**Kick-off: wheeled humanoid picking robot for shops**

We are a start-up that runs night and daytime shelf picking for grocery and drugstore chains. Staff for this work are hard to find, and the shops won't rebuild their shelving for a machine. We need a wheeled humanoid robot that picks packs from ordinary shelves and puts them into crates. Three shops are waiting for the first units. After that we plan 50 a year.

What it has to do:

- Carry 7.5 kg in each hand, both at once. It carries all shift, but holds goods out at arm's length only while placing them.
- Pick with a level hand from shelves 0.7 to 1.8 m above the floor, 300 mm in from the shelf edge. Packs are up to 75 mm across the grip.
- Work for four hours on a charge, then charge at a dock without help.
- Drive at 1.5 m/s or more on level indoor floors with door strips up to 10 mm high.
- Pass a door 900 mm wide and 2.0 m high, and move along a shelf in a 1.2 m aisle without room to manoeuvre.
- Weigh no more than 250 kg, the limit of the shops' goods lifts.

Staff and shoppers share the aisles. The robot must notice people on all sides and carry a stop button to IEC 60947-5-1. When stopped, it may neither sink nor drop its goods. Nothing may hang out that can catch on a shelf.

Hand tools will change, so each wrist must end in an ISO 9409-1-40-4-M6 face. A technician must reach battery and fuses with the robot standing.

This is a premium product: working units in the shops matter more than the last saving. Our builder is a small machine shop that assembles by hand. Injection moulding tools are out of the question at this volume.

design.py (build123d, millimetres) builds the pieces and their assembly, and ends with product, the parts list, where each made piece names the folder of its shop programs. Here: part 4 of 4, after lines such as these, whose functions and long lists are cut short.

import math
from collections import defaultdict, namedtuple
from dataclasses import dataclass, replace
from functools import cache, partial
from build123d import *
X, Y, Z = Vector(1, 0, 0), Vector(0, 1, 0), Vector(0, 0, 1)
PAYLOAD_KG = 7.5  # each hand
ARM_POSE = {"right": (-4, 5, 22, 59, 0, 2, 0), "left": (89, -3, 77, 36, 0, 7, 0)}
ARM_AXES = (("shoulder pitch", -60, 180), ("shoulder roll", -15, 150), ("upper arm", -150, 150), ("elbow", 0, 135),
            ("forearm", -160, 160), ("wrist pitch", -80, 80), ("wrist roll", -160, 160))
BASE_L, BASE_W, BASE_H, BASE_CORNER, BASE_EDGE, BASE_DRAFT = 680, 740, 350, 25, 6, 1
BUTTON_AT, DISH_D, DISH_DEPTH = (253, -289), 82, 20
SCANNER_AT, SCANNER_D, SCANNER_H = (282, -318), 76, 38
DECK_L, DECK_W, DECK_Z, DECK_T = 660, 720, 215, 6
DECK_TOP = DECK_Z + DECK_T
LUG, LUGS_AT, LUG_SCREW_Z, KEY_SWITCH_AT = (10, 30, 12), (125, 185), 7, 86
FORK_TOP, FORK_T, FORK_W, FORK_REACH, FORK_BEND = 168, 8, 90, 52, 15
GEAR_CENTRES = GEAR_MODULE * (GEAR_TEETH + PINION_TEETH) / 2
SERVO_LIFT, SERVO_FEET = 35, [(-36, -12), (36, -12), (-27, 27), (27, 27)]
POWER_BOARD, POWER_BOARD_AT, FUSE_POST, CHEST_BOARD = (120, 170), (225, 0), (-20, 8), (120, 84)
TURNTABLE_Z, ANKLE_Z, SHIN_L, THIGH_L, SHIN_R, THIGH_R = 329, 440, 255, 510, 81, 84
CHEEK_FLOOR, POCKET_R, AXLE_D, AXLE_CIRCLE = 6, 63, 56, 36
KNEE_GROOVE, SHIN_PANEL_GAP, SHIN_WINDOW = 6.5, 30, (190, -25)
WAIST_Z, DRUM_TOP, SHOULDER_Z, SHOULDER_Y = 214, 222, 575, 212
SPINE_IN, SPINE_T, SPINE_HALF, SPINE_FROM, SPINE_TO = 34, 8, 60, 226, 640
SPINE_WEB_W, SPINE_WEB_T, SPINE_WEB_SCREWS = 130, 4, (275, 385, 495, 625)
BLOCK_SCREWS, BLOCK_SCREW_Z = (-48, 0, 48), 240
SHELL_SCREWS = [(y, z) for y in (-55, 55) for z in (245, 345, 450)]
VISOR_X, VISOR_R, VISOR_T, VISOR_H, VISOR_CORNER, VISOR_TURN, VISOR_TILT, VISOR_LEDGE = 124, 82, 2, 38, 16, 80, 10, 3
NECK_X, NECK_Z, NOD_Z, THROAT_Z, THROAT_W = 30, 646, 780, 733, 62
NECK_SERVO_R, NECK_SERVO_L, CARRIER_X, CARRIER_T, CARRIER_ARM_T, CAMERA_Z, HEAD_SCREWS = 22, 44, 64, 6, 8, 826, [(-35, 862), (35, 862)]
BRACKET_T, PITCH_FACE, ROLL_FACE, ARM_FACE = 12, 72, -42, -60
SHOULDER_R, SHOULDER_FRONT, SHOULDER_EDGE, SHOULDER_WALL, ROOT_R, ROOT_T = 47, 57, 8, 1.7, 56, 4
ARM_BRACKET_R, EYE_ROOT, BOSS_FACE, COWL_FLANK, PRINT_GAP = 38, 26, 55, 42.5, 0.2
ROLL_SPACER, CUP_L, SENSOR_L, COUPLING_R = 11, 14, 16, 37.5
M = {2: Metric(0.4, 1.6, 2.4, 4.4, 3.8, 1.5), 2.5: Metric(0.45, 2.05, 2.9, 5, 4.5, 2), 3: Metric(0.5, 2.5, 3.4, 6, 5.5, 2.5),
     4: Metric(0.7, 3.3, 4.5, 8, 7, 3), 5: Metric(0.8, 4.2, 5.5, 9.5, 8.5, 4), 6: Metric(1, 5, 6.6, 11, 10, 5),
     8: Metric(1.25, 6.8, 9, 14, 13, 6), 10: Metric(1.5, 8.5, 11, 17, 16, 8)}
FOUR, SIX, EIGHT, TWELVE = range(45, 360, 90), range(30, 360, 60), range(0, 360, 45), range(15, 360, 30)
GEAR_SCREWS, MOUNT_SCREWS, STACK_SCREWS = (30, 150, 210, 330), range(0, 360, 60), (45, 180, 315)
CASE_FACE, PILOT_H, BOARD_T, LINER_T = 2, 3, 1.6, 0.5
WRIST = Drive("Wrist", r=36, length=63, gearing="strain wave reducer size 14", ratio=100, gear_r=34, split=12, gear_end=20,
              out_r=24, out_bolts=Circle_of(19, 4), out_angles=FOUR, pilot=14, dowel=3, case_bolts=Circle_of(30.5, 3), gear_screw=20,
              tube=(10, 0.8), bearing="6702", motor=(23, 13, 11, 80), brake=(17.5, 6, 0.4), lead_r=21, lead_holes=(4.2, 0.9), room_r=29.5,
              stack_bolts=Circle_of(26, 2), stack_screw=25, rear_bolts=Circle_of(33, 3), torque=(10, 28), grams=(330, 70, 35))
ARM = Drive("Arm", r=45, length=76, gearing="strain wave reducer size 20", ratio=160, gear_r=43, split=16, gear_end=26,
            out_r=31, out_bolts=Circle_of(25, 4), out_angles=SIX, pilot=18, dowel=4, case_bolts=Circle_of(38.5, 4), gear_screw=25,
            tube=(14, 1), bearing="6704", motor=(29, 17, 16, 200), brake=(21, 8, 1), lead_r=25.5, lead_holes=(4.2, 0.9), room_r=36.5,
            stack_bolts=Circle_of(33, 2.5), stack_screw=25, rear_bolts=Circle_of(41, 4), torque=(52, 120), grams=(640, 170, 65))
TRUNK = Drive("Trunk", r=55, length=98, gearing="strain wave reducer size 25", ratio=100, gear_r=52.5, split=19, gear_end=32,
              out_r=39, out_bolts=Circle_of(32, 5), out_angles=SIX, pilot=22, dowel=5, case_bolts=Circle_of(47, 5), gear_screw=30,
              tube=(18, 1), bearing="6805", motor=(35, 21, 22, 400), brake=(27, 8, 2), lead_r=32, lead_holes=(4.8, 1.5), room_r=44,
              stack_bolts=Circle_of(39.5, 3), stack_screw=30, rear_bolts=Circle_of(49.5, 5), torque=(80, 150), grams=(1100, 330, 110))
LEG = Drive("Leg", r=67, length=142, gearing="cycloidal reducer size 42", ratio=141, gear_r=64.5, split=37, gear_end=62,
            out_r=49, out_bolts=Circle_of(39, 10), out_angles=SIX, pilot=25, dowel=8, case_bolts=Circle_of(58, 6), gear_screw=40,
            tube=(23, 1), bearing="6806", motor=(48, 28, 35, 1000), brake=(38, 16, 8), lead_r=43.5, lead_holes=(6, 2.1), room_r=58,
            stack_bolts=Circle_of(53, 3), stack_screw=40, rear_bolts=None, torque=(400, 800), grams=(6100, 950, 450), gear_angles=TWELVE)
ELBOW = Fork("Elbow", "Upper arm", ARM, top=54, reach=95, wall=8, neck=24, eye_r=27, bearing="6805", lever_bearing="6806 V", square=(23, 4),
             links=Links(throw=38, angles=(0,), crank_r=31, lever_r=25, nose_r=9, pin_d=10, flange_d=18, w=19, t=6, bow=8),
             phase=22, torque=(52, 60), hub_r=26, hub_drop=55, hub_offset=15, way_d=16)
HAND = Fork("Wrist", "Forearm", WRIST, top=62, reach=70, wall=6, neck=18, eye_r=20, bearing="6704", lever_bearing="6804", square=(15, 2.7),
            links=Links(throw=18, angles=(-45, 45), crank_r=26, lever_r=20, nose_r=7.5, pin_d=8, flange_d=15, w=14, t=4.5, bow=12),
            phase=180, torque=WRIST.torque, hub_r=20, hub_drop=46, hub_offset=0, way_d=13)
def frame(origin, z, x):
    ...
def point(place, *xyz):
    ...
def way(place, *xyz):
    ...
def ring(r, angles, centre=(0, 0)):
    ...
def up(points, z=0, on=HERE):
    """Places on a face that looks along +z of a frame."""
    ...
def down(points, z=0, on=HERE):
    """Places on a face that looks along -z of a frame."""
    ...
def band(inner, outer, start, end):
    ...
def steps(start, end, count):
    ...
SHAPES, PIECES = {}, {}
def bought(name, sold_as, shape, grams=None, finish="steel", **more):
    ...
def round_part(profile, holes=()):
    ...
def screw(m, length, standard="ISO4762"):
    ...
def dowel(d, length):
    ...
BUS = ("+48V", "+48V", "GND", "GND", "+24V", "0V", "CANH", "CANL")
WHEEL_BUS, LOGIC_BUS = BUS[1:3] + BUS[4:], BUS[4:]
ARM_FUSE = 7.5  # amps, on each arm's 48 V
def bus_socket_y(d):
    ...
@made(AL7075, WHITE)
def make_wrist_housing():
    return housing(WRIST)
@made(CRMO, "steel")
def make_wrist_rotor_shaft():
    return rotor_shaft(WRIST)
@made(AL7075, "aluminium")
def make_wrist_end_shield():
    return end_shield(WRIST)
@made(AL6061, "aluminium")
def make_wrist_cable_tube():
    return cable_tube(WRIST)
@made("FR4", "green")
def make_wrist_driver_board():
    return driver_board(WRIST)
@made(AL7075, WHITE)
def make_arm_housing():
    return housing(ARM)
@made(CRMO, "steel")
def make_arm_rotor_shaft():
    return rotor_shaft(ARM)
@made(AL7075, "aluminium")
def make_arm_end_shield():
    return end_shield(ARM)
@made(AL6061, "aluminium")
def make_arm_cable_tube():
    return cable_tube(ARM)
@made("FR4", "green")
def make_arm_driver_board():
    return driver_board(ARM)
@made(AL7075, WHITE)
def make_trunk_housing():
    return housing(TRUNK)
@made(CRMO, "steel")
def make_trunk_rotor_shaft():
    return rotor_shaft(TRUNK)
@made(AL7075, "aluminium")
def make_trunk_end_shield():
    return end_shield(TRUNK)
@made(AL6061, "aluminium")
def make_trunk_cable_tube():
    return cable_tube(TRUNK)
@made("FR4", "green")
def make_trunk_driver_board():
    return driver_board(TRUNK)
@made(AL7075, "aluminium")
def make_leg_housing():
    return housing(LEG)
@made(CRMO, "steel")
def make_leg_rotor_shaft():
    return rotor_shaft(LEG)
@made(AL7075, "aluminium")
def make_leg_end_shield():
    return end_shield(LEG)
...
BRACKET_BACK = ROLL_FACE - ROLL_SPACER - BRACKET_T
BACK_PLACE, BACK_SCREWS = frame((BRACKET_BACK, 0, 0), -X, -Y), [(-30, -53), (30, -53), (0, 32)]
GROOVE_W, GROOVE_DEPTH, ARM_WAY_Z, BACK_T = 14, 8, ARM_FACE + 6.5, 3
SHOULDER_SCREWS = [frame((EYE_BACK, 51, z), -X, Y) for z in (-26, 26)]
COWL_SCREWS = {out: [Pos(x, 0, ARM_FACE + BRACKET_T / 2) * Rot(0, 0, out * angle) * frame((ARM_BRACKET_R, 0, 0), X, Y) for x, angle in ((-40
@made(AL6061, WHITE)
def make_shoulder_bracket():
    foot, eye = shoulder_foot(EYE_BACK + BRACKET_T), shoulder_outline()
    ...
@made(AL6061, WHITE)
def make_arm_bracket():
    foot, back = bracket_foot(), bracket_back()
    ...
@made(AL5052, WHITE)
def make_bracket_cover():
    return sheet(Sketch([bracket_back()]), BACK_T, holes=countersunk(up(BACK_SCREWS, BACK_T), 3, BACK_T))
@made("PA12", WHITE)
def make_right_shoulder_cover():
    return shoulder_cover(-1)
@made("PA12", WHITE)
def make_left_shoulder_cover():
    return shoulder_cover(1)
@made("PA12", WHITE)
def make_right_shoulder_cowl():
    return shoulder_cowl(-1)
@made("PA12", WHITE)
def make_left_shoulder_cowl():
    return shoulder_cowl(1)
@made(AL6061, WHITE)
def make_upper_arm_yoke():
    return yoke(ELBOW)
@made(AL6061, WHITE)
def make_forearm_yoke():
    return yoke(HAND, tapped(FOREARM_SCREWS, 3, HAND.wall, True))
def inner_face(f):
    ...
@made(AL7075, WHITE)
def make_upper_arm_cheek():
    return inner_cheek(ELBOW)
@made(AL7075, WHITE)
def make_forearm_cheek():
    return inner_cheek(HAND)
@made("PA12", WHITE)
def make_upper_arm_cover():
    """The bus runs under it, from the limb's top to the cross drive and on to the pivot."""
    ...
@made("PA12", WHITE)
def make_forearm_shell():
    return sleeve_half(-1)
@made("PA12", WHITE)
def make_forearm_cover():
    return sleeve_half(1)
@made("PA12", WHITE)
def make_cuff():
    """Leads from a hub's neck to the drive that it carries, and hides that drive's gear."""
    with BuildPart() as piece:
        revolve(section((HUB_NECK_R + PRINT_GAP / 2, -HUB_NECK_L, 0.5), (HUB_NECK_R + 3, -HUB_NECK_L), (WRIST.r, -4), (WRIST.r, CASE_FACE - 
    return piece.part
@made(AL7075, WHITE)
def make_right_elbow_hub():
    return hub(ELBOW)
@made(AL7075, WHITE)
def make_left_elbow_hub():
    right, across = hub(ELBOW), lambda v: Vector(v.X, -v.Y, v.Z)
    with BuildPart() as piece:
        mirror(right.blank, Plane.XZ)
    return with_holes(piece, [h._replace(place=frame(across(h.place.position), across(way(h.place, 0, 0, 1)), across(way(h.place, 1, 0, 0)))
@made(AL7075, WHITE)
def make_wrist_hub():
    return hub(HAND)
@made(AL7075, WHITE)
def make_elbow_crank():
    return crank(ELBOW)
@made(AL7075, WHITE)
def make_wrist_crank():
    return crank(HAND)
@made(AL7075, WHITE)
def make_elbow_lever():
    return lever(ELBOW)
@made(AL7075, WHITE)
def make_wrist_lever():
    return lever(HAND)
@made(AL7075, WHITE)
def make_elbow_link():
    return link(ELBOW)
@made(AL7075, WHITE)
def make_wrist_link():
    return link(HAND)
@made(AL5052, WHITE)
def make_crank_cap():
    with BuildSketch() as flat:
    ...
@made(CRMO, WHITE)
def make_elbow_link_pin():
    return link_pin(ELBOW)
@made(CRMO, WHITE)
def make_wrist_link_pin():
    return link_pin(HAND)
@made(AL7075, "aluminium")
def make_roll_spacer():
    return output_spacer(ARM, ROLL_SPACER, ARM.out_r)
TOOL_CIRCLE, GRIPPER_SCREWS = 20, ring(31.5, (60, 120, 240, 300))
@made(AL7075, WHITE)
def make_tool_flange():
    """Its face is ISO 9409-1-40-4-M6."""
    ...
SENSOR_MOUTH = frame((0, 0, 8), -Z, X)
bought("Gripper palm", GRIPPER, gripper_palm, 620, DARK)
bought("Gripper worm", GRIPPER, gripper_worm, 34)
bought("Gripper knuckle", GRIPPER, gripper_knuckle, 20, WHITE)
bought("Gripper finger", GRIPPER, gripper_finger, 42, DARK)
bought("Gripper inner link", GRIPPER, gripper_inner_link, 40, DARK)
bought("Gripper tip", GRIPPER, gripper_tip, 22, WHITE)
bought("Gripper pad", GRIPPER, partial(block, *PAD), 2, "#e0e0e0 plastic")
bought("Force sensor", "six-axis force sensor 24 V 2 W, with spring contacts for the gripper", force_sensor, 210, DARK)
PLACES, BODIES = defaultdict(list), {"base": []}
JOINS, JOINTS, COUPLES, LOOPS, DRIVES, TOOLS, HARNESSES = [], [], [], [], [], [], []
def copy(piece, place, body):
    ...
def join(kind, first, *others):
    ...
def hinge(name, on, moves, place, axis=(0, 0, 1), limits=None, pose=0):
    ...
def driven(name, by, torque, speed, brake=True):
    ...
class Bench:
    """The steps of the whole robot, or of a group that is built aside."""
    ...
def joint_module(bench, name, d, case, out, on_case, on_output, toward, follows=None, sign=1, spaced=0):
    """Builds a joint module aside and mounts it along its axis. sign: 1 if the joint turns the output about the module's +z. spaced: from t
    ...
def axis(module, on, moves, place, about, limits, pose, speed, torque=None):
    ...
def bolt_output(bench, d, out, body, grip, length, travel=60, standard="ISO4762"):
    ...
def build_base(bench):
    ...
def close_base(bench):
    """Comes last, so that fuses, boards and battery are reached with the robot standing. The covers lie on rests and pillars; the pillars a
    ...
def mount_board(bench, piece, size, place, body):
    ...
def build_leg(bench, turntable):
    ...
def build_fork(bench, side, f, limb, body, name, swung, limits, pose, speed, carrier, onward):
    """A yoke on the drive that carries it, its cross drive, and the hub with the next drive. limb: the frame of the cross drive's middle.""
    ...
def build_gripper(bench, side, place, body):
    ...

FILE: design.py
def build_arm(bench, side, shoulder, pitch):
    out, pose = -1 if side == "right" else 1, ARM_POSE[side]
    names, limits = [f"{side} {a[0]}" for a in ARM_AXES], [a[1:] for a in ARM_AXES]
    bodies = [f"{side} {link}" for link in ("shoulder", "arm bracket", "upper arm", "elbow hub", "forearm", "wrist hub", "hand")]
    bracket, rolled = shoulder * Rot(90 + 90 * out, 0, 0), shoulder * Rot(out * pose[1], 0, 0)
    upper = rolled * Pos(0, 0, ARM_FACE) * Rot(0, 0, -out * pose[2])

    axis(pitch, "torso", bodies[0], shoulder * Pos(0, -out * PITCH_FACE, 0), (0, -1, 0), limits[0], pose[0], 120)
    inner_bracket = bench.fit("Shoulder bracket", bracket, bodies[0], (0, -1, 0))
    bolt_output(bench, TRUNK, bracket * PITCH_OUT, bodies[0], BRACKET_T, 20, standard="ISO7380")
    held = tie(bench, inner_bracket, bodies[0], bracket * frame((19, PITCH_FACE - BRACKET_T, 0), -Y, X), ARM_WIRE)
    roll = joint_module(bench, names[1], ARM, bracket * ROLL_CASE, rolled * ROLL_OUT, bodies[0], bodies[1], 1, sign=out, spaced=ROLL_SPACER)
    bench.each(screw(4, 16), down(ring(ARM.case_bolts.r, MOUNT_SCREWS), CASE_FACE - BRACKET_T + 4.5, roll.case), bodies[0])
    bench.fit("Roll spacer", rolled * ROLL_OUT, bodies[1], (0, 0, -1))
    axis(roll, bodies[0], bodies[1], roll.case, (0, 0, out), limits[1], pose[1], 120)

    arm = Bench(f"{side} arm")
    outer_bracket = arm.fit("Arm bracket", rolled, bodies[1])
    arm.fit(f"{side.capitalize()} shoulder cowl", rolled, bodies[1], (1, 0, 0))
    for place in COWL_SCREWS[out]:
        arm.each(screw(3, 12), [rolled * place * Pos(0, 0, SHOULDER_R - ARM_BRACKET_R - 4)], bodies[1])
    twist = joint_module(arm, names[2], ARM, upper * Rot(0, 0, 90 + 90 * out) * frame((0, 0, 0), -Z, Y), rolled * ARM_OUT, bodies[2], bodies[1], 1, sign=-out)
    bolt_output(arm, ARM, rolled * ARM_OUT, bodies[1], BRACKET_T - 4.5, 16)
    axis(twist, bodies[1], bodies[2], upper, (0, 0, -out), limits[2], pose[2], 150)
    turn, fore = build_fork(arm, side, ELBOW, upper * Pos(0, 0, -ARM.length - ELBOW.top), bodies[2], names[3], bodies[3], limits[3], pose[3], 150, twist, (names[4], bodies[4], pose[4]))
    axis(turn, bodies[3], bodies[4], fore, (0, 0, -out), limits[4], pose[4], 180)
    middle = fore * Pos(0, 0, -WRIST.length - HAND.top)
    last, hand = build_fork(arm, side, HAND, middle, bodies[4], names[5], bodies[5], limits[5], pose[5], 180, turn, (names[6], bodies[6], pose[6]))
    axis(last, bodies[5], bodies[6], hand, (0, 0, -out), limits[6], pose[6], 180)
    cup = last.case * Pos(0, 0, WRIST.length)
    flange = arm.fit("Tool flange", cup, bodies[6])
    arm.each(screw(3, 12), up(ring(WRIST.rear_bolts.r, FOUR), CUP_L - 8, cup), bodies[6])
    join("press", arm.fit(dowel(6, 12), cup * Pos(TOOL_CIRCLE, 0, CUP_L - 7), bodies[6]), flange)
    sensor = arm.fit("Force sensor", cup * Pos(0, 0, CUP_L), bodies[6])
    arm.each(screw(6, 16), up(ring(TOOL_CIRCLE, FOUR), CUP_L + SENSOR_L - 9, cup), bodies[6])
    wire_hand(arm, last, sensor, cup * Pos(0, 0, CUP_L))
    build_gripper(arm, side, cup * Pos(0, 0, CUP_L + SENSOR_L) * Rot(0, 0, 90), bodies[6])

    bench.mount(arm, way(rolled, -1, 0, 0), 8)
    bench.by_way(rolled, (-7, 0, 0), (0, 0, -20), (0, out * 250, 0))
    bolt_output(bench, ARM, rolled * ROLL_OUT, bodies[1], ROLL_SPACER + BRACKET_T - 5, 25)
    wire_shoulder(bench, bracket, rolled, pitch, roll, twist, held, outer_bracket, bodies[1])
    bench.fit("Bracket cover", rolled * BACK_PLACE, bodies[1])
    bench.each(screw(3, 8, "ISO10642"), up(BACK_SCREWS, BACK_T, rolled * BACK_PLACE), bodies[1])
    cover = Bench(f"{side} shoulder cover")
    join("glue", cover.fit(f"{side.capitalize()} shoulder cover", bracket, bodies[0]),
         *cover.each("Insert M3", [bracket * place * Pos(0, 0, -BRACKET_T) for place in SHOULDER_SCREWS], bodies[0]))
    bench.mount(cover, way(bracket, 1, 0, 0), 130)
    bench.each(screw(3, 12), [bracket * place * Pos(0, 0, -4) for place in SHOULDER_SCREWS], bodies[0])


def build_head(bench, torso):
    yaw, nod = torso * YAW_FACE, torso * NOD_FACE
    neck = Bench("neck")
    neck.fit("Neck deck", torso * Pos(0, 0, SPINE_TO), "torso")
    turning = neck.pair(("Neck servo", "Neck servo output"), yaw, ("torso", "neck"))
    neck.each(screw(3, 10, "ISO10642"), down(ring(NECK_CASE, FOUR), NECK_BOSS - SPINE_WEB_T, yaw), "torso")
    neck.fit("Neck bracket", torso * NECK_BRACKET_PLACE, "neck")
    neck.each(screw(3, 12), down(ring(NECK_OUT, FOUR), -NECK_T, yaw), "neck")
    nodding = neck.pair(("Neck servo", "Neck servo output"), nod, ("head", "neck"))
    neck.each(screw(3, 12), down(ring(NECK_OUT, FOUR), -NECK_T, nod), "neck")
    neck.fit("Camera carrier", torso, "head", (0, -1, 0))
    neck.each(screw(3, 12), up(ring(NECK_CASE, FOUR), NECK_SERVO_L + CARRIER_ARM_T, nod), "head")
    neck.fit("Depth camera", torso * CAMERA_PLACE, "head")
    neck.each(screw(3, 10), down(CAMERA_SCREWS, -CARRIER_T, torso * CAMERA_PLACE), "head")
    bench.mount(neck, way(torso, 0, 0, 1))
    bench.each(screw(4, 12), up(NECK_DECK_SCREWS, SPINE_TO + SPINE_WEB_T, torso), "torso")
    hinge("neck yaw", "torso", "neck", yaw * Pos(0, 0, 10), (0, 0, -1), (-90, 90))
    hinge("neck pitch", "neck", "head", nod * Pos(0, 0, 10), (0, 0, -1), (-30, 50))
    driven("neck yaw", turning, (3, 6), 120, brake=False)
    driven("neck pitch", nodding, (3, 6), 120, brake=False)


def close_head(bench, torso):
    plate = torso * Plane.YZ.offset(CARRIER_X).location
    mask = Bench("face")
    join("glue", mask.fit("Face", torso, "head"), *mask.each("Insert M3", down(HEAD_SCREWS, CARRIER_T, plate), "head"),
         *mask.put([copy("Visor", torso * VISOR_PLACE, "head")], way(torso * Rot(0, VISOR_TILT, 0), 1, 0, 0)))
    bench.mount(mask, way(torso, 1, 0, 0))
    bench.fit("Head shell", torso, "head", (-1, 0, 0))
    bench.each(screw(3, 16), down(HEAD_SCREWS, -6, plate), "head", 160)


# How the back and the front of the vest come off past the arms.
SHELL_WAYS = {-1: [(-8, 0, 0), (-22, 0, 34), (-190, 0, 0)], 1: [(35, 0, 0), (35, 0, 60), (90, -22, 0)]}


def build_torso(bench, torso, waist):
    bench.fit("Waist block", torso, "torso")
    bolt_output(bench, TRUNK, waist.case, "torso", BLOCK_TOP - WAIST_Z - 20, 30)
    shoulders, pitches = {}, {}
    for side, out in (("right", -1), ("left", 1)):
        shoulders[side] = torso * Pos(0, out * SHOULDER_Y, SHOULDER_Z) * Rot(0, -ARM_POSE[side][0], 0)
        plate, flank = torso * frame((0, out * SPINE_IN, 0), out * Y, -out * X), Bench(f"{side} spine")
        flank.fit("Spine plate", plate, "torso")
        pitches[side] = joint_module(flank, f"{side} shoulder pitch", TRUNK, torso * shoulder_case(out), shoulders[side] * Rot(90 + 90 * out, 0, 0) * PITCH_OUT,
                                     "torso", f"{side} shoulder", -1, sign=out)
        flank.each(screw(5, 16), up(ring(TRUNK.rear_bolts.r, FOUR), TRUNK.length + SPINE_T, pitches[side].case), "torso")
        bench.mount(flank, way(plate, 0, 0, 1))
        bench.each(screw(8, 20), up([(x, BLOCK_SCREW_Z) for x in BLOCK_SCREWS], SPINE_T, plate), "torso")
    build_head(bench, torso)
    front, back = (torso * frame((side * SPINE_HALF, 0, 0), side * X, side * Y) for side in (1, -1))
    chest = front * Pos(0, 0, SPINE_WEB_T)
    bench.fit("Spine web", front, "torso")
    bench.each(screw(4, 12), up(WEB_FIXINGS, 0, chest), "torso")
    mount_board(bench, "Chest board", CHEST_BOARD, chest * Pos(*CHEST_BOARD_AT), "torso")
    bench.fit("Vision computer", chest * Pos(*VISION_AT), "torso")
    bench.each(screw(4, 6), up(unit_feet(VISION_COMPUTER), 2, chest * Pos(*VISION_AT)), "torso")
    wire_torso(bench, torso, waist, pitches)
    bench.fit("Spine web", back, "torso")
    bench.each(screw(4, 12), up(WEB_FIXINGS, SPINE_WEB_T, back), "torso")

    for side, shoulder in shoulders.items():
        build_arm(bench, side, shoulder, pitches[side])
    close_head(bench, torso)
    for web, side, lower, upper in ((back, -1, "Lower back shell", "Upper back shell"), (front, 1, "Belly shell", "Chest shell")):
        half = Bench(upper.lower())
        join("glue", half.fit(lower, torso, "torso"), half.fit(upper, torso, "torso", (side, 0, 0)))
        if side < 0:
            join("glue", f"{upper}-1", half.fit("Right shoulder brow", torso, "torso", (0, -1, 0)), half.fit("Left shoulder brow", torso, "torso", (0, 1, 0)))
        bench.mount(half)
        bench.by_way(torso, *SHELL_WAYS[side])
        bench.each(screw(4, 8), up(SHELL_SCREWS, SPINE_WEB_T + 4, web), "torso", 110)


def build():
    bench = Bench()
    turntable, wheels = build_base(bench)
    torso, waist = build_leg(bench, turntable)
    build_torso(bench, torso, waist)
    close_base(bench)
    return bench.steps, wheels

def copies(name):
    """Every copy of a piece, in its place."""
    shape = SHAPES[name]()
    threads = [{"male": False, "d": h.thread, "pitch": M[h.thread].pitch, "from": h.place.position, "to": point(h.place, 0, 0, -h.fitted)}
               for h in getattr(shape, "holes", ()) if h.thread]
    if threads and "bought" in PIECES[name]:
        PIECES[name]["threads"] = threads
    solid = Part(shape.solids())
    return [place * solid for place in PLACES[name]]


# Wiring
# The key switch turns both outlets of the battery on and off; the battery keeps the charging contacts dead until it is docked.
# 48 V, 30 A: battery > main switchgear (fuse, precharge, two contactors) > power board > brake chopper and each wheel (10 A fuses) and the body bus (20 A).
# 24 V, 12 A: battery's fused outlet > converter > power board > motion computer (3 A fuse), safety controller (2 A), each wheel (1 A) and the body bus (5 A).
# Body bus (48 V, 24 V, CAN FD): turntable > ankle > knee > hip > waist > chest board, from driver board to driver board through the hollow joints.
# Arm bus (fuses of 7.5 A and 2 A on the chest board): shoulder pitch > roll > upper arm > elbow > forearm > wrist pitch > wrist roll > force sensor > gripper.
# Its 48 V and its return each take two AWG20 wires and two contacts of latching plugs: Mini-Fit (9 A a contact) to the shoulder pitch, Nano-Fit (6 A a contact) from there on.
# The motion computer sums the drivers' currents, and holds each arm to 6 A in the mean and 10 A for a second.
# Each driver board feeds its own motor (J3) and brake (J4) and carries the Hall sensors of both encoders; wheel drives and steering and neck servos bring their controllers.
# The chest board feeds the vision computer and the neck servos with 24 V (3 A fuses) and CAN; the camera hangs on the vision computer's coax.
# Stop button and scanners go to the safety controller, which drops the contactors: 48 V is then off, and all brakes shut.
# GND and 0 V meet in the converter. On XT30 and XT60 plugs pin 1, at the chamfered end, is minus.

# Free lengths from end to hold to end.
FREE_LENGTHS = {
    "wheel": [190, 60], "leg motor": [95], "leg brake": [90], "charge": [200], "key switch": [195], "battery": [230], "main feed": [150, 225], "converter feed": [215],
    "logic feed": [140, 160], "chopper": [225, 125, 130], "motion computer": [285, 230], "safety bus": [190, 140], "contactors": [300, 210], "front scanner": [175, 120],
    "rear scanner": [185, 280, 262, 120], "stop button": [130, 215], "front right feed": [115], "front left feed": [115], "rear right feed": [280, 275],
    "rear left feed": [280, 275], "turntable bus": [140, 280], "ankle bus": [350], "knee bus": [180, 100, 130], "trunk motor": [90], "trunk brake": [85], "waist bus": [165],
    "hip bus": [170, 135, 135, 135, 200], "chest bus": [420], "right shoulder pitch bus": [145, 115], "left shoulder pitch bus": [145, 85], "vision computer": [110],
    "neck feed": [190, 160], "neck link": [190, 135], "camera": [90, 475], "arm motor": [85], "arm brake": [80], "wrist motor": [85], "wrist brake": [75], "upper arm top": [125],
    "elbow pivot": [55, 95, 138], "forearm top": [114], "wrist pivot": [45, 67, 125], "tool": [31], "shoulder": [200, 90], "arm bracket": [130, 170],
}
COLOURS = {"+48V": "red", "GND": "black", "+24V": "orange", "0V": "blue", "CANH": "yellow", "CANL": "green"}
# Bundle diameter; AWG and amps for 48 V, for 24 V and for CAN.
Gauge = namedtuple("Gauge", "d power logic signal")
BODY_WIRE, ARM_WIRE, WHEEL_WIRE = Gauge(5.6, (16, 6), (20, 4), (24, 0.1)), Gauge(3.9, (20, ARM_FUSE / 2), (26, 1), (26, 0.1)), Gauge(4.3, (16, 5), (24, 0.5), (24, 0.1))
LOGIC_WIRE, MAIN_WIRE, FEED_WIRE = Gauge(2.4, None, (24, 1.7), (24, 0.1)), Gauge(5, (12, 20), None, None), Gauge(3.4, (16, 6), (16, 8), None)
MOUNT_H = 3


def tie_mount():
    with BuildPart() as piece:
        with BuildSketch():
            RectangleRounded(10, 10, 1)
        extrude(amount=MOUNT_H)
        with Locations((0, 0, MOUNT_H / 2)):
            Box(3.2, 10, 1.4, mode=Mode.SUBTRACT)
    return piece.part


bought("Tie mount", "adhesive cable tie mount 10 x 10", tie_mount, 0.3, "black plastic", material="PA6")


def tie(bench, on, body, place, gauge, travel=150):
    """Sticks a mount on a face; the bundle runs along its x."""
    mount = bench.fit("Tie mount", place, body, travel=travel)
    join("glue", mount, on)
    return {"tie": mount, "at": point(place, 0, 0, MOUNT_H + gauge.d / 2 + 0.2), "along": way(place, 1, 0, 0)}


def points(place, *spots):
    return [point(place, *spot) for spot in spots]


def plugged(on, by, mouth, **more):
    return {"on": on, "by": by, "at": mouth.position, "out": way(mouth, 0, 0, 1), "row": way(mouth, 1, 0, 0), **more}


def header(board, ref, **more):
    return {"board": board, "ref": ref, "keyed": "coloured sleeve", **more}


def fused_net(net, outlet):
    return f"{net[1:]}_{outlet.upper().replace(' ', '_')}" if net[0] == "+" else net


def wires(nets, gauge, fused=None, first_pin=1):
    """Pin to pin. fused: the outlet whose fuses lie before the first end."""
    found = []
    for k, net in enumerate(nets):
        awg, amps = gauge[1 + list(COLOURS).index(net) // 2]
        name = f"{fused_net(net, fused)}>{net}" if fused and net[0] == "+" else net
        found.append([name, f"a.{k + first_pin}", f"b.{k + 1}", f"AWG{awg} PTFE flex {COLOURS[net]}", amps])
    return {"wires": found}


def harness(name, after, first, stations, last, conductors, kind=None, cover=None):
    """One run from end to end, past points and holds. Harnesses of one kind are cut alike."""
    lengths, holds = iter(FREE_LENGTHS.get(kind or name, ())), {}
    run = ["a", next(lengths, 0)]
    for station in stations:
        if isinstance(station, dict):
            holds[hold := f"h{len(holds) + 1}"] = station
            run += [hold, next(lengths, 0)]
        else:
            run.append(station)
    HARNESSES.append({"name": name.capitalize(), "after": after, "ends": {"a": first, "b": last}, "holds": holds, "runs": [{"via": run + ["b"], "cover": cover} if cover else run + ["b"]], **conductors})


def latest(bench):
    return bench.steps[-1]["put"][0]


def wire_module(module, brake):
    """The leads are soldered with the board lifted; their slack then lies round the brake."""
    d, case = module.size, module.case
    awg, under, r = {WRIST: 24, ARM: 22, TRUNK: 18, LEG: 14}[d.family], way(case, 0, 0, -1), d.brake[0]
    round_brake = lambda start, *spots: [point(case * Rot(0, 0, start + math.degrees(along / (r + 5))), r + out, 0, d.shaft_end + z) for along, out, z in spots]
    phases = [[net, f"a.{k}", f"b.{k}", f"AWG{awg} PTFE {colour}", d.motor[3] / 80] for k, net, colour in zip((1, 2, 3), "UVW", ("red", "white", "black"))]
    low = 3.5 - d.brake[1]
    harness(f"{module.name} motor", brake, plugged(module.stator, "lead", case * Pos(d.lead_r, 0, d.shield_z - 1) * Rot(0, 0, 90), pitch=2.5),
            round_brake(0, (6, 4, low), (26, 2.5, low), (35, 6, -1), (27, 8, 1.5), (18, 3, 1.5), (6, 4, 0)), {"board": module.board, "ref": "J3", "out": under}, {"wires": phases}, f"{d.family.name.lower()} motor")
    harness(f"{module.name} brake", brake, plugged(brake, "lead", case * Rot(0, 0, 210) * frame((r, 0, d.shaft_end - 3), X, Y), pitch=1),
            round_brake(210, (3, 6, -3), (22, 9, -3), (28, 5, 0), (20, 1, 2), (-4, -1, 1.5)), {"board": module.board, "ref": "J4", "out": under},
            {"wires": [["+48V", "a.1", "b.1", "AWG28 PTFE red", 0.2], ["BRAKE", "a.2", "b.2", "AWG28 PTFE blue", 0.2]]}, f"{d.family.name.lower()} brake")


def over_socket(module, side):
    """Where the bus turns behind a module's inlet (side 1) or outlet."""
    d = module.size
    return point(module.case, 0, side * (bus_socket_y(d) - 3), d.board_z + 38) if d.r > 50 else point(module.case, 0, side * (d.tube_r - 2), d.board_z + 10)


def tube_way(module):
    """From the board through the cable tube to the output."""
    d = module.size
    turning = [over_socket(module, -1), *points(module.case, (0, -5, d.board_z + 36), (0, 0, d.board_z + 15))] if d.r > 50 else []
    return turning + points(module.case, (0, 0, d.board_z - 3), (0, 0, 0))


def bus(bench, source, stations, target, kind=None, pigtail=None):
    """From one driver board to the next. pigtail: the module that gets its end on the bench."""
    gauge = BODY_WIRE if source.size.family is LEG else ARM_WIRE
    first, last = (header(m.board, ref, **({} if m is pigtail else {"fitted_in_place": True, "after": latest(bench)})) for m, ref in ((source, "J2"), (target, "J1")))
    harness(f"{target.name} bus", pigtail.board if pigtail else latest(bench), first, stations, last, wires(BUS, gauge), kind)


def wire_wheel(bench, name, at, motor, servo, held):
    outlet = at * Pos(0, GEAR_CENTRES, DECK_TOP + SERVO_LIFT) * SERVO_MOUTHS["out"]
    stations = [*points(at, (0, 8, 310), (0, 0, 285), (0, 0, FORK_TOP + 10), (0, 7, FORK_TOP - 4)), held, point(at, 0, 36, FORK_TOP - 14)]
    harness(f"{name} wheel", latest(bench), plugged(servo, "Mini-Fit 2x3", outlet, fitted_in_place=True, keyed="coloured sleeve"), stations, plugged(motor, "lead", at * WHEEL_LEAD, pitch=1.6),
            wires(WHEEL_BUS, WHEEL_WIRE), "wheel")


def wire_base(bench, turntable, rear_beam):
    board, safety = "Power board-1", "Safety controller"
    at_unit = lambda title, name: plugged(f"{title}-1", UNITS[title].sockets[name][0], Pos(*UNITS[title].at, DECK_TOP) * unit_mouth(UNITS[title], name)[1], keyed="coloured sleeve")
    at_battery = lambda name: plugged("Battery-1", BATTERY_MOUTHS[name][0], BATTERY_PLACE * BATTERY_MOUTHS[name][1])
    at_scanner = lambda k: plugged(f"Laser scanner-{k + 1}", "Micro-Fit 2x2", HALF_TURNS[k] * Pos(*SCANNER_AT, DECK_Z) * SCANNER_MOUTH)

    def lay(name, first, route, last, nets, gauge, fused=None):
        """route: points (x, y, z), and ties on the deck [x, y, heading]."""
        stations = [tie(bench, "Deck-1", "base", Pos(*spot[:2], DECK_TOP) * Rot(0, 0, spot[2]), gauge) if isinstance(spot, list) else Vector(spot) for spot in route]
        harness(name, latest(bench), first, stations, last, nets if isinstance(nets, dict) else wires(nets, gauge, fused), cover="ties")

    def contacts(*nets):
        return {"wires": [[net, f"a.{k}", f"b.{k}", f"AWG24 PTFE flex {colour}", 0.1] for k, net, colour in zip(range(1, 5), nets, ("white", "brown", "grey", "violet"))]}

    pair = BUS[1:3]
    minus_first = pair[::-1]
    lay("charge", plugged("Charging contacts-1", "lead", rear_beam * CHARGER_PLACE * Rot(180, 0, 0), pitch=4), [(-255, 0, 195), (-170, 0, 122)], at_battery("charge"), minus_first, MAIN_WIRE)
    lay("key switch", plugged("Key switch-1", "lead", down([(0, 0)], -25, rear_beam * KEY_PLACE)[0], pitch=3), [(-255, -KEY_SWITCH_AT, 195), (-170, -40, 124)], at_battery("switch"), contacts("KEY1", "KEY2"), LOGIC_WIRE)
    lay("battery", at_battery("main"), [(-70, 258, 220), (-78, 250, 300), (-96, 212, 312)], at_unit("Main switchgear", "in"), minus_first, MAIN_WIRE)
    lay("main feed", at_unit("Main switchgear", "out"), [(-22, 156, 308), (2, 130, 260), [40, 121, -25], (110, 62, 275), (175, 32, 288)], header(board, "J1"), minus_first, MAIN_WIRE)
    lay("converter feed", at_battery("logic"), [(70, 258, 220), (80, 248, 285), (106, 214, 296)], at_unit("Converter", "in"), minus_first, FEED_WIRE)
    lay("logic feed", at_unit("Converter", "out"), [(120, 166, 296), (146, 140, 255), [153, 102, -90], (165, 60, 270), (210, 36, 282)], header(board, "J8"), LOGIC_BUS[:2], FEED_WIRE)
    lay("chopper", header(board, "J7"), [(172, -42, 278), (120, -125, 245), [50, -162, 185], (-15, -180, 228), [-32, -225, -100], (-42, -255, 280), (-46, -282, 296)],
        at_unit("Brake chopper", "bus"), pair, FEED_WIRE, "chopper")
    lay("motion computer", header(board, "J9"), [(192, -38, 290), (130, -60, 270), (60, -115, 240), [0, -122, 180], (-70, -112, 250), (-165, -66, 300)], at_unit("Motion computer", "bus"),
        LOGIC_BUS, LOGIC_WIRE, "motion computer")
    lay("safety bus", header(board, "J10"), [(225, -45, 292), (215, -98, 270), [170, -125, -140], (125, -168, 270), (104, -188, 288)], at_unit(safety, "bus"), LOGIC_BUS, LOGIC_WIRE, safety)
    lay("contactors", at_unit(safety, "coil"), [(10, -188, 290), (-50, -160, 262), (-120, -75, 232), [-124, 0, 90], (-122, 110, 255), (-106, 156, 298)], at_unit("Main switchgear", "coil"), LOGIC_BUS[:2], LOGIC_WIRE)
    lay("front scanner", at_unit(safety, "front"), [(104, -245, 288), (130, -300, 245), [190, -330, 0], (255, -332, 236), (282, -327, 244)], at_scanner(0), LOGIC_BUS, LOGIC_WIRE)
    lay("rear scanner", at_unit(safety, "rear"), [(10, -234, 290), (-45, -205, 258), [-110, -165, 135], (-142, -90, 228), (-157, 0, 238), [-146, 95, 90], (-152, 240, 228), [-190, 330, 180], (-255, 332, 236), (-282, 327, 244)],
        at_scanner(1), LOGIC_BUS, LOGIC_WIRE)
    lay("stop button", at_unit(safety, "stop"), [(112, -218, 290), (140, -225, 255), [146, -262, -90], (146, -310, 238), (150, -328, 280), (172, -300, 305), (215, -289, 298)],
        plugged("Stop button-1", "Micro-Fit 2x2", Pos(*BUTTON_AT, BASE_H - DISH_DEPTH) * BUTTON_MOUTH), contacts("S11", "S12", "S21", "S22"), LOGIC_WIRE)
    for k, (name, at) in enumerate(WHEELS.items()):
        side, inlet = math.copysign(1, at.position.Y), at * Pos(0, GEAR_CENTRES, DECK_TOP + SERVO_LIFT) * SERVO_MOUTHS["in"]
        route = [(245, side * 80, 300)] if at.position.X > 0 else [(195, side * 76, 284), (90, side * 142, 262), [-10, side * 139, 180], (-120, side * 128, 275), (-225, side * 112, 312)]
        lay(f"{name} feed", header(board, f"J{k + 3}"), route, plugged(f"Steering servo-{k + 1}", "Mini-Fit 2x3", inlet, keyed="coloured sleeve"), WHEEL_BUS, WHEEL_WIRE, name)
    lay("turntable bus", header(board, "J2"), [(178, -4, 280), (148, 20, 250), [134, 62, 115], (104, 110, 234), (92, 122, 215), (85, 110, 175), (40, 14, 148)],
        header(turntable.board, "J1"), BUS, BODY_WIRE, "body")


def pocket_tie(bench, cheek_copy, body, place, x, y=0):
    return tie(bench, cheek_copy, body, place * Pos(x, y, CHEEK_FLOOR), BODY_WIRE)


def axle_way(place, x, side):
    """From inside a joint through its support axle into the cheek's pocket."""
    return points(place, (x, 0, -45), (x, 0, -5), (x + side * 14, 0, CHEEK_FLOOR + 8), (x + side * 44, 0, CHEEK_FLOOR + 9))


def wire_shin(bench, ankle, knee, place, cheek_copy):
    x, y = SHIN_WINDOW
    ties = [pocket_tie(bench, cheek_copy, "shin", place, *spot) for spot in ((65, 0), (x - 36, y))]
    bus(bench, ankle, [over_socket(ankle, -1), *axle_way(place, 0, 1), *ties, *points(place, (x + 3, y, 0), (SHIN_L - 45, y, -24)), over_socket(knee, 1)], knee)


def wire_thigh(bench, knee, hip, place, cheek_copy):
    ties = [pocket_tie(bench, cheek_copy, "thigh", place, x) for x in steps(65, THIGH_L - 65, 3)]
    bus(bench, knee, [over_socket(knee, -1), *axle_way(place, 0, 1), *ties, *axle_way(place, THIGH_L, -1)[::-1], over_socket(hip, 1)], hip)


def wire_fork(bench, f, place, body, swung, hub_at, carrier, cross, following, cheek_copy, hub_copy):
    d, under_cover, rim = f.drive, f.half + f.wall + 4.5, f.drive.room_r - 15
    over = points(place, (0, 8, f.top - 5), (0, f.half + 2, d.r + 4.5), (0, under_cover, d.r - 3), (0, under_cover - 1, rim))
    bus(bench, carrier, [over_socket(carrier, -1), *over, over_socket(cross, 1)], cross, f"{f.limb.lower()} top", carrier)
    held = tie(bench, cheek_copy, body, place * inner_face(f) * Pos(0, 8 - d.r) * Rot(0, 0, -90), ARM_WIRE)
    seat = place * frame((0, 14, -f.reach), Y, X)
    grommet = bought(f"Grommet {f.way_d}", f"split rubber grommet {f.way_d} x {ARM_WIRE.d}", lambda: round_part(band(ARM_WIRE.d / 2, f.way_d / 2, -3, 3)), 1, "black rubber", material="rubber")
    gripped = {"by": bench.fit(grommet, seat, swung), "at": seat.position, "along": way(seat, 0, 0, -1)}
    join("press", gripped["by"], hub_copy)
    bus(bench, cross, [over_socket(cross, -1), point(place, 0, under_cover - 1, -rim), held, *points(place, (0, under_cover, 9 - f.reach), (0, f.half, -f.reach)), gripped,
                       point(hub_at, -f.hub_offset / 2, 0, -14), *tube_way(following)[::-1]], following, f"{f.name.lower()} pivot")


def wire_shoulder(bench, bracket, rolled, pitch, roll, twist, held, outer_bracket, body):
    rear = ROLL_FACE + ARM.length
    bus(bench, pitch, [*tube_way(pitch), point(bracket, 4, PITCH_FACE - BRACKET_T - 2, 0), held, *points(bracket, (rear + 3, ARM.r + 6, 0), (rear + 7, ARM.r - 10, 0)), over_socket(roll, 1)], roll, "shoulder")
    grooved = tie(bench, outer_bracket, body, rolled * frame((BRACKET_BACK + GROOVE_DEPTH, 0, ARM_FACE / 2), -X, -Z), ARM_WIRE)
    across = points(rolled, (BRACKET_BACK + 5, 0, ARM_WAY_Z + 5), (BRACKET_BACK + 15, 0, ARM_WAY_Z), (-7, 0, ARM_WAY_Z))
    bus(bench, roll, [*tube_way(roll), *points(rolled, (BRACKET_BACK + 12, 0, 0), (BRACKET_BACK + 4, 0, -9)), grooved, *across, *tube_way(twist)[::-1]], twist, "arm bracket", twist)


def wire_hand(bench, last, sensor, place):
    harness(f"{last.name} tool", last.board, header(last.board, "J2"), [over_socket(last, -1)], plugged(sensor, "JST PH 4", place * SENSOR_MOUTH, after=latest(bench)), wires(LOGIC_BUS, ARM_WIRE, first_pin=5), "tool")

def wire_torso(bench, torso, waist, pitches):
    board, computer, vision = "Chest board-1", "Vision computer-1", torso * frame((SPINE_HALF + SPINE_WEB_T, *VISION_AT), X, Y)
    behind_web = lambda y, z, gauge: tie(bench, "Spine web-1", "torso", torso * frame((SPINE_HALF, y, z), -X, Z), gauge, 200)
    at_vision = lambda name: plugged(computer, VISION_MOUTHS[name][0], vision * VISION_MOUTHS[name][1])
    at_neck = lambda k, face, name: plugged(f"Neck servo-{k}", "JST PH 4", torso * face * NECK_MOUTHS[name], keyed="coloured sleeve", fitted_in_place=k == 2)
    lay = lambda name, first, stations, *rest: harness(name, latest(bench), first, stations, *rest)
    low, high = WEB_WINDOWS
    stations = [*tube_way(waist), *points(torso, (0, 0, BLOCK_TOP + 10), (SPINE_HALF, 0, low), (118, 0, low + 35), (116, 0, low + 68))]
    harness("chest bus", waist.board, header(waist.board, "J2"), stations, header(board, "J1", fitted_in_place=True, after=latest(bench)), wires(BUS, BODY_WIRE))
    for (side, module), ref, out in zip(pitches.items(), ("J2", "J3"), (-1, 1)):
        stations = [*points(torso, (114, out * 32, high - 38), (90, out * 22, high - 5), (SPINE_HALF - 4, out * 21, high + 10)), behind_web(out * 21, high + 45, ARM_WIRE),
                    point(torso, 25 + 15 * out, out * 12, SHOULDER_Z - 25), over_socket(module, 1)]
        lay(f"{module.name} bus", header(board, ref), stations, header(module.board, "J1"), wires(BUS, ARM_WIRE, f"{side} arm"))
    lay("vision computer", header(board, "J4"), points(torso, (112, -12, high - 35), (100, -32, high + 10)), at_vision("bus"), wires(LOGIC_BUS, LOGIC_WIRE, "vision computer"))
    stations = [*points(torso, (108, 10, high - 38), (SPINE_HALF, 10, high - 12), (10, 22, high + 28)),
                tie(bench, "Spine plate-2", "torso", torso * frame((-25, SPINE_IN, high + 38), -Y, -X), LOGIC_WIRE, 30), *points(torso, (-52, 8, SHOULDER_Z), (-32, 0, NECK_Z - 26))]
    bench.by_way(torso, (0, -20, 0), (-150, 0, 0))
    lay("neck feed", header(board, "J5"), stations, at_neck(1, YAW_FACE, "in"), wires(LOGIC_BUS, LOGIC_WIRE, "neck"))
    upright, under = NECK_SERVO_L / 2, NECK_Z - NECK_SERVO_L
    stations = [*points(torso, (NECK_X - 42, 0, under + 4), (NECK_X - 28, 0, under - 12), (NECK_X - 5, 0, under - 7), (NECK_X - 1, 0, NECK_Z + 5)),
                tie(bench, "Neck bracket-1", "neck", torso * frame((NECK_X - 20, upright, NECK_Z + 58), -Y, Z), LOGIC_WIRE), *points(torso, (-20, 14, NOD_Z - 30), (-26, 4, NOD_Z + 2))]
    lay("neck link", at_neck(1, YAW_FACE, "out"), stations, at_neck(2, NOD_FACE, "in"), wires(LOGIC_BUS, LOGIC_WIRE))
    coax = Gauge(1.2, None, None, None)
    stations = [*points(torso, (80, 0, high + 8), (SPINE_HALF - 4, 0, high + 14)), behind_web(0, high + 45, coax),
                *points(torso, (NECK_X + 8, 0, SHOULDER_Z - 15), (NECK_X + 2, 0, under), (NECK_X + 2, 0, NECK_Z + 8), (16, 4, NECK_Z + 48), (46, 22, NOD_Z - 42),
                        (NECK_X + 3, 44, NOD_Z - 8), (NECK_X, upright, NOD_Z), (NECK_X, -upright - 6, NOD_Z), (NECK_X, -46, NOD_Z + 22), (NECK_X, -12, CAMERA_Z - 8))]
    lay("camera", at_vision("camera"), stations, plugged("Depth camera-1", "SMA", torso * CAMERA_PLACE * CAMERA_MOUTH, fitted_in_place=True), {"cables": [{"kind": "coax", "d": coax.d, "from": "a", "to": "b", "amps": 0.3}]})


if __name__ == "__main__":
    order, wheels = build()
    assembly = Compound(children=[
        *copies("Deck"),  # Deck
        *copies("Battery tray"),  # Battery tray
        *copies("Side beam"),  # Side beam
        *copies("End beam"),  # End beam
        *copies("Steering post"),  # Steering post
        *copies("Steering gear"),  # Steering gear
        *copies("Wheel fork"),  # Wheel fork
        *copies("Wheel rim"),  # Wheel rim
        *copies("Steering pinion"),  # Steering pinion
        *copies("Pedestal"),  # Pedestal
        *copies("Cover rest"),  # Cover rest
        *copies("Leg rotor shaft"),  # Leg rotor shaft
        *copies("Leg housing"),  # Leg housing
        *copies("Leg end shield"),  # Leg end shield
        *copies("Leg cable tube"),  # Leg cable tube
        *copies("Leg driver board"),  # Leg driver board
        *copies("Power board"),  # Power board
        *copies("Leg tee"),  # Leg tee
        *copies("Foot collar"),  # Foot collar
        *copies("Ankle lid"),  # Ankle lid
        *copies("Shin drive cheek"),  # Shin drive cheek
        *copies("Shin bulkhead"),  # Shin bulkhead
        *copies("Knee rotor shaft"),  # Knee rotor shaft
        *copies("Knee housing"),  # Knee housing
        *copies("Knee cable tube"),  # Knee cable tube
        *copies("Shin cable cheek"),  # Shin cable cheek
        *copies("Support axle"),  # Support axle
        *copies("Right shin cover"),  # Right shin cover
        *copies("Left shin cover"),  # Left shin cover
        *copies("Waist drum"),  # Waist drum
        *copies("Trunk rotor shaft"),  # Trunk rotor shaft
        *copies("Trunk housing"),  # Trunk housing
        *copies("Trunk end shield"),  # Trunk end shield
        *copies("Trunk cable tube"),  # Trunk cable tube
        *copies("Trunk driver board"),  # Trunk driver board
        *copies("Hip lid"),  # Hip lid
        *copies("Hip spacer"),  # Hip spacer
        *copies("Knee spacer"),  # Knee spacer
        *copies("Thigh drive cheek"),  # Thigh drive cheek
        *copies("Thigh bulkhead"),  # Thigh bulkhead
        *copies("Thigh cable cheek"),  # Thigh cable cheek
        *copies("Shin wrap"),  # Shin wrap
        *copies("Shin panel"),  # Shin panel
        *copies("Thigh hood"),  # Thigh hood
        *copies("Tie bar"),  # Tie bar
        *copies("Thigh cover"),  # Thigh cover
        *copies("Waist block"),  # Waist block
        *copies("Spine plate"),  # Spine plate
        *copies("Neck deck"),  # Neck deck
        *copies("Neck bracket"),  # Neck bracket
        *copies("Camera carrier"),  # Camera carrier
        *copies("Spine web"),  # Spine web
        *copies("Chest board"),  # Chest board
        *copies("Shoulder bracket"),  # Shoulder bracket
        *copies("Arm rotor shaft"),  # Arm rotor shaft
        *copies("Arm housing"),  # Arm housing
        *copies("Arm end shield"),  # Arm end shield
        *copies("Arm cable tube"),  # Arm cable tube
        *copies("Arm driver board"),  # Arm driver board
        *copies("Roll spacer"),  # Roll spacer
        *copies("Arm bracket"),  # Arm bracket
        *copies("Right shoulder cowl"),  # Right shoulder cowl
        *copies("Upper arm yoke"),  # Upper arm yoke
        *copies("Right elbow hub"),  # Right elbow hub
        *copies("Cuff"),  # Cuff
        *copies("Wrist rotor shaft"),  # Wrist rotor shaft
        *copies("Wrist housing"),  # Wrist housing
        *copies("Wrist end shield"),  # Wrist end shield
        *copies("Wrist cable tube"),  # Wrist cable tube
        *copies("Wrist driver board"),  # Wrist driver board
        *copies("Upper arm cheek"),  # Upper arm cheek
        *copies("Elbow crank"),  # Elbow crank
        *copies("Crank cap"),  # Crank cap
        *copies("Elbow lever"),  # Elbow lever
        *copies("Elbow link"),  # Elbow link
        *copies("Elbow link pin"),  # Elbow link pin
        *copies("Upper arm cover"),  # Upper arm cover
        *copies("Forearm yoke"),  # Forearm yoke
        *copies("Wrist hub"),  # Wrist hub
        *copies("Forearm cheek"),  # Forearm cheek
        *copies("Wrist crank"),  # Wrist crank
        *copies("Wrist lever"),  # Wrist lever
        *copies("Wrist link"),  # Wrist link
        *copies("Wrist link pin"),  # Wrist link pin
        *copies("Forearm cover"),  # Forearm cover
        *copies("Forearm shell"),  # Forearm shell
        *copies("Tool flange"),  # Tool flange
        *copies("Bracket cover"),  # Bracket cover
        *copies("Right shoulder cover"),  # Right shoulder cover
        *copies("Left shoulder cowl"),  # Left shoulder cowl
        *copies("Left elbow hub"),  # Left elbow hub
        *copies("Left shoulder cover"),  # Left shoulder cover
        *copies("Face"),  # Face
        *copies("Visor"),  # Visor
        *copies("Head shell"),  # Head shell
        *copies("Lower back shell"),  # Lower back shell
        *copies("Upper back shell"),  # Upper back shell
        *copies("Right shoulder brow"),  # Right shoulder brow
        *copies("Left shoulder brow"),  # Left shoulder brow
        *copies("Belly shell"),  # Belly shell
        *copies("Chest shell"),  # Chest shell
        *copies("Right base cover"),  # Right base cover
        *copies("Button dish"),  # Button dish
        *copies("Cover pillar"),  # Cover pillar
        *copies("Left base cover"),  # Left base cover
        *copies("Base skirt"),  # Base skirt
        *copies("Skirt lug"),  # Skirt lug
        *copies("Slewing bearing outer ring"),  # Slewing bearing outer ring
        *copies("Slewing bearing inner ring"),  # Slewing bearing inner ring
        *copies("Tie mount"),  # Tie mount
        *copies("Wheel drive"),  # Wheel drive
        *copies("Wheel drive output"),  # Wheel drive output
        *copies("Tyre"),  # Tyre
        *copies("Steering servo"),  # Steering servo
        *copies("Steering servo shaft"),  # Steering servo shaft
        *copies("Spacer M5x35"),  # Spacer M5x35
        *copies("Liner 30x8"),  # Liner 30x8
        *copies("Leg rotor"),  # Leg rotor
        *copies("Bearing 6806 inner ring"),  # Bearing 6806 inner ring
        *copies("Bearing 6806 outer ring"),  # Bearing 6806 outer ring
        *copies("Leg stator"),  # Leg stator
        *copies("Liner 16x8"),  # Liner 16x8
        *copies("Leg output bearing outer ring"),  # Leg output bearing outer ring
        *copies("Leg output seal"),  # Leg output seal
        *copies("Leg pin ring"),  # Leg pin ring
        *copies("Leg output bearing inner ring"),  # Leg output bearing inner ring
        *copies("Leg cycloid carrier"),  # Leg cycloid carrier
        *copies("Leg eccentric"),  # Leg eccentric
        *copies("Leg brake"),  # Leg brake
        *copies("Leg brake disc"),  # Leg brake disc
        *copies("Leg motor encoder ring"),  # Leg motor encoder ring
        *copies("Leg output encoder ring"),  # Leg output encoder ring
        *copies("Liner 21x134"),  # Liner 21x134
        *copies("Spacer M3x20"),  # Spacer M3x20
        *copies("Dowel 8x16"),  # Dowel 8x16
        *copies("Laser scanner"),  # Laser scanner
        *copies("Motion computer"),  # Motion computer
        *copies("Safety controller"),  # Safety controller
        *copies("Brake chopper"),  # Brake chopper
        *copies("Converter"),  # Converter
        *copies("Main switchgear"),  # Main switchgear
        *copies("Spacer M3x10"),  # Spacer M3x10
        *copies("Charging contacts"),  # Charging contacts
        *copies("Key switch"),  # Key switch
        *copies("Liner 18x6"),  # Liner 18x6
        *copies("Battery"),  # Battery
        *copies("Bearing 6910 inner ring"),  # Bearing 6910 inner ring
        *copies("Bearing 6910 outer ring"),  # Bearing 6910 outer ring
        *copies("Knee rotor"),  # Knee rotor
        *copies("Knee stator"),  # Knee stator
        *copies("Knee output bearing outer ring"),  # Knee output bearing outer ring
        *copies("Knee output seal"),  # Knee output seal
        *copies("Knee pin ring"),  # Knee pin ring
        *copies("Knee output bearing inner ring"),  # Knee output bearing inner ring
        *copies("Knee cycloid carrier"),  # Knee cycloid carrier
        *copies("Knee eccentric"),  # Knee eccentric
        *copies("Liner 20x174"),  # Liner 20x174
        *copies("Trunk rotor"),  # Trunk rotor
        *copies("Bearing 6805 inner ring"),  # Bearing 6805 inner ring
        *copies("Bearing 6805 outer ring"),  # Bearing 6805 outer ring
        *copies("Trunk stator"),  # Trunk stator
        *copies("Trunk output bearing outer ring"),  # Trunk output bearing outer ring
        *copies("Trunk output seal"),  # Trunk output seal
        *copies("Trunk circular spline"),  # Trunk circular spline
        *copies("Trunk output bearing inner ring"),  # Trunk output bearing inner ring
        *copies("Trunk flexspline"),  # Trunk flexspline
        *copies("Trunk wave generator"),  # Trunk wave generator
        *copies("Trunk brake"),  # Trunk brake
        *copies("Trunk brake disc"),  # Trunk brake disc
        *copies("Trunk motor encoder ring"),  # Trunk motor encoder ring
        *copies("Trunk output encoder ring"),  # Trunk output encoder ring
        *copies("Liner 16x83"),  # Liner 16x83
        *copies("Spacer M3x12"),  # Spacer M3x12
        *copies("Dowel 8x45"),  # Dowel 8x45
        *copies("Dowel 8x40"),  # Dowel 8x40
        *copies("Clinch stud"),  # Clinch stud
        *copies("Nut M4"),  # Nut M4
        *copies("Dowel 5x10"),  # Dowel 5x10
        *copies("Neck servo"),  # Neck servo
        *copies("Neck servo output"),  # Neck servo output
        *copies("Depth camera"),  # Depth camera
        *copies("Vision computer"),  # Vision computer
        *copies("Arm rotor"),  # Arm rotor
        *copies("Bearing 6704 inner ring"),  # Bearing 6704 inner ring
        *copies("Bearing 6704 outer ring"),  # Bearing 6704 outer ring
        *copies("Arm stator"),  # Arm stator
        *copies("Liner 12x5"),  # Liner 12x5
        *copies("Arm output bearing outer ring"),  # Arm output bearing outer ring
        *copies("Arm output seal"),  # Arm output seal
        *copies("Arm circular spline"),  # Arm circular spline
        *copies("Arm output bearing inner ring"),  # Arm output bearing inner ring
        *copies("Arm flexspline"),  # Arm flexspline
        *copies("Arm wave generator"),  # Arm wave generator
        *copies("Arm brake"),  # Arm brake
        *copies("Arm brake disc"),  # Arm brake disc
        *copies("Arm motor encoder ring"),  # Arm motor encoder ring
        *copies("Arm output encoder ring"),  # Arm output encoder ring
        *copies("Liner 12x65"),  # Liner 12x65
        *copies("Spacer M2.5x12"),  # Spacer M2.5x12
        *copies("Dowel 4x20"),  # Dowel 4x20
        *copies("Dowel 4x8"),  # Dowel 4x8
        *copies("Dowel 3x8"),  # Dowel 3x8
        *copies("Wrist rotor"),  # Wrist rotor
        *copies("Bearing 6702 inner ring"),  # Bearing 6702 inner ring
        *copies("Bearing 6702 outer ring"),  # Bearing 6702 outer ring
        *copies("Wrist stator"),  # Wrist stator
        *copies("Wrist output bearing outer ring"),  # Wrist output bearing outer ring
        *copies("Wrist output seal"),  # Wrist output seal
        *copies("Wrist circular spline"),  # Wrist circular spline
        *copies("Wrist output bearing inner ring"),  # Wrist output bearing inner ring
        *copies("Wrist flexspline"),  # Wrist flexspline
        *copies("Wrist wave generator"),  # Wrist wave generator
        *copies("Wrist brake"),  # Wrist brake
        *copies("Wrist brake disc"),  # Wrist brake disc
        *copies("Wrist motor encoder ring"),  # Wrist motor encoder ring
        *copies("Wrist output encoder ring"),  # Wrist output encoder ring
        *copies("Liner 8.4x52"),  # Liner 8.4x52
        *copies("Spacer M2x10"),  # Spacer M2x10
        *copies("Elbow link bush"),  # Elbow link bush
        *copies("Grommet 16"),  # Grommet 16
        *copies("Shim M4"),  # Shim M4
        *copies("Shim M3"),  # Shim M3
        *copies("Bearing 6806 V inner ring"),  # Bearing 6806 V inner ring
        *copies("Bearing 6806 V outer ring"),  # Bearing 6806 V outer ring
        *copies("Bearing 6804 inner ring"),  # Bearing 6804 inner ring
        *copies("Bearing 6804 outer ring"),  # Bearing 6804 outer ring
        *copies("Wrist link bush"),  # Wrist link bush
        *copies("Grommet 13"),  # Grommet 13
        *copies("Dowel 6x12"),  # Dowel 6x12
        *copies("Force sensor"),  # Force sensor
        *copies("Gripper palm"),  # Gripper palm
        *copies("Gripper worm"),  # Gripper worm
        *copies("Gripper knuckle"),  # Gripper knuckle
        *copies("Gripper finger"),  # Gripper finger
        *copies("Gripper inner link"),  # Gripper inner link
        *copies("Gripper tip"),  # Gripper tip
        *copies("Gripper pad"),  # Gripper pad
        *copies("Insert M3"),  # Insert M3
        *copies("Stop button"),  # Stop button
        *copies("Stop button nut"),  # Stop button nut
        *copies("Cap screw M4x16"),  # Cap screw M4x16
        *copies("Cap screw M4x40"),  # Cap screw M4x40
        *copies("Cap screw M5x20"),  # Cap screw M5x20
        *copies("Cap screw M6x16"),  # Cap screw M6x16
        *copies("Cap screw M6x20"),  # Cap screw M6x20
        *copies("Cap screw M5x45"),  # Cap screw M5x45
        *copies("Cap screw M6x40"),  # Cap screw M6x40
        *copies("Cap screw M3x40"),  # Cap screw M3x40
        *copies("Cap screw M5x16"),  # Cap screw M5x16
        *copies("Cap screw M4x12"),  # Cap screw M4x12
        *copies("Cap screw M4x8"),  # Cap screw M4x8
        *copies("Cap screw M3x16"),  # Cap screw M3x16
        *copies("Cap screw M6x12"),  # Cap screw M6x12
        *copies("Cap screw M10x35"),  # Cap screw M10x35
        *copies("Cap screw M10x25"),  # Cap screw M10x25
        *copies("Cap screw M6x55"),  # Cap screw M6x55
        *copies("Cap screw M5x25"),  # Cap screw M5x25
        *copies("Cap screw M5x10"),  # Cap screw M5x10
        *copies("Cover screw"),  # Cover screw
        *copies("Cap screw M5x30"),  # Cap screw M5x30
        *copies("Cap screw M3x30"),  # Cap screw M3x30
        *copies("Cap screw M6x30"),  # Cap screw M6x30
        *copies("Cap screw M10x50"),  # Cap screw M10x50
        *copies("Button screw M4x10"),  # Button screw M4x10
        *copies("Cap screw M8x20"),  # Cap screw M8x20
        *copies("Countersunk screw M3x10"),  # Countersunk screw M3x10
        *copies("Cap screw M3x12"),  # Cap screw M3x12
        *copies("Cap screw M3x10"),  # Cap screw M3x10
        *copies("Cap screw M4x6"),  # Cap screw M4x6
        *copies("Button screw M5x20"),  # Button screw M5x20
        *copies("Cap screw M4x25"),  # Cap screw M4x25
        *copies("Cap screw M2.5x25"),  # Cap screw M2.5x25
        *copies("Cap screw M3x20"),  # Cap screw M3x20
        *copies("Cap screw M2x25"),  # Cap screw M2x25
        *copies("Countersunk screw M5x12"),  # Countersunk screw M5x12
        *copies("Countersunk screw M3x16"),  # Countersunk screw M3x16
        *copies("Cap screw M3x8"),  # Cap screw M3x8
        *copies("Countersunk screw M3x12"),  # Countersunk screw M3x12
        *copies("Countersunk screw M3x8"),  # Countersunk screw M3x8
        *copies("Cap screw M4x14"),  # Cap screw M4x14
    ])

    product = {
        "name": "Wheeled humanoid retail picking robot",
        "yearly": 50,
        "pieces": {name: PIECES[name] for name in PLACES},
        "bodies": BODIES,
        "joins": JOINS,
        # Each range is the joint's own; the controller also keeps the links apart and the weight inside the wheels
        "joints": JOINTS,
        "couples": COUPLES,
        "loops": LOOPS,
        "drives": DRIVES,
        "tools": TOOLS,
        "rolls": {"along": [1, 0, 0], "wheels": wheels},
        "harnesses": HARNESSES,
        "order": order,
        "show": [
            {"move": {"left grip": 14, "neck yaw": 15, "neck pitch": 15}, "seconds": 0.6},
            {"move": {"turntable": -25, "ankle": -2, "knee": -6, "hip": 4, "waist": -30, "left shoulder pitch": -30, "left shoulder roll": 15, "left upper arm": -60, "left elbow": 15,
                      "left forearm": 10, "left wrist pitch": -60, "left wrist roll": 90, "right shoulder pitch": 5, "right shoulder roll": 20, "right upper arm": -5, "right elbow": 30,
                      "right forearm": 10, "neck yaw": -15, "neck pitch": 25}, "seconds": 1.2},
            {"move": {"left grip": -12}, "seconds": 0.4},
            {"move": {"turntable": 0, "waist": 15, "ankle": -35, "knee": -95, "hip": 60, "right shoulder pitch": 80, "right shoulder roll": 8, "right upper arm": -15, "right elbow": -15,
                      "right forearm": 80, "right wrist pitch": 20, "right wrist roll": -80, "left shoulder pitch": -85, "left shoulder roll": 20, "left upper arm": -55, "left elbow": 40,
                      "left forearm": 40, "left wrist pitch": 0, "neck pitch": 0}, "seconds": 1.8},
            {"move": {"right grip": 30}, "seconds": 0.4},
            {"move": {"waist": 0, "ankle": 0, "knee": -10, "hip": 8, "right shoulder pitch": 10, "right elbow": 35, "right forearm": 0, "neck yaw": 0, "roll": 450}, "seconds": 1.6},
            {"move": {f"{name} steering": 90 for name in WHEELS}, "seconds": 0.5},
        ],
        "spec": {"size": [None, BASE_W, 1480], "grams": 205000, "volts": 48, "watts": 550, "run_hours": 4,
                 "loads": [{"on": tool["on"], "newtons": round(9.81 * PAYLOAD_KG), "way": [0, 0, -1], "at": tool["at"]} for tool in TOOLS]},
    }
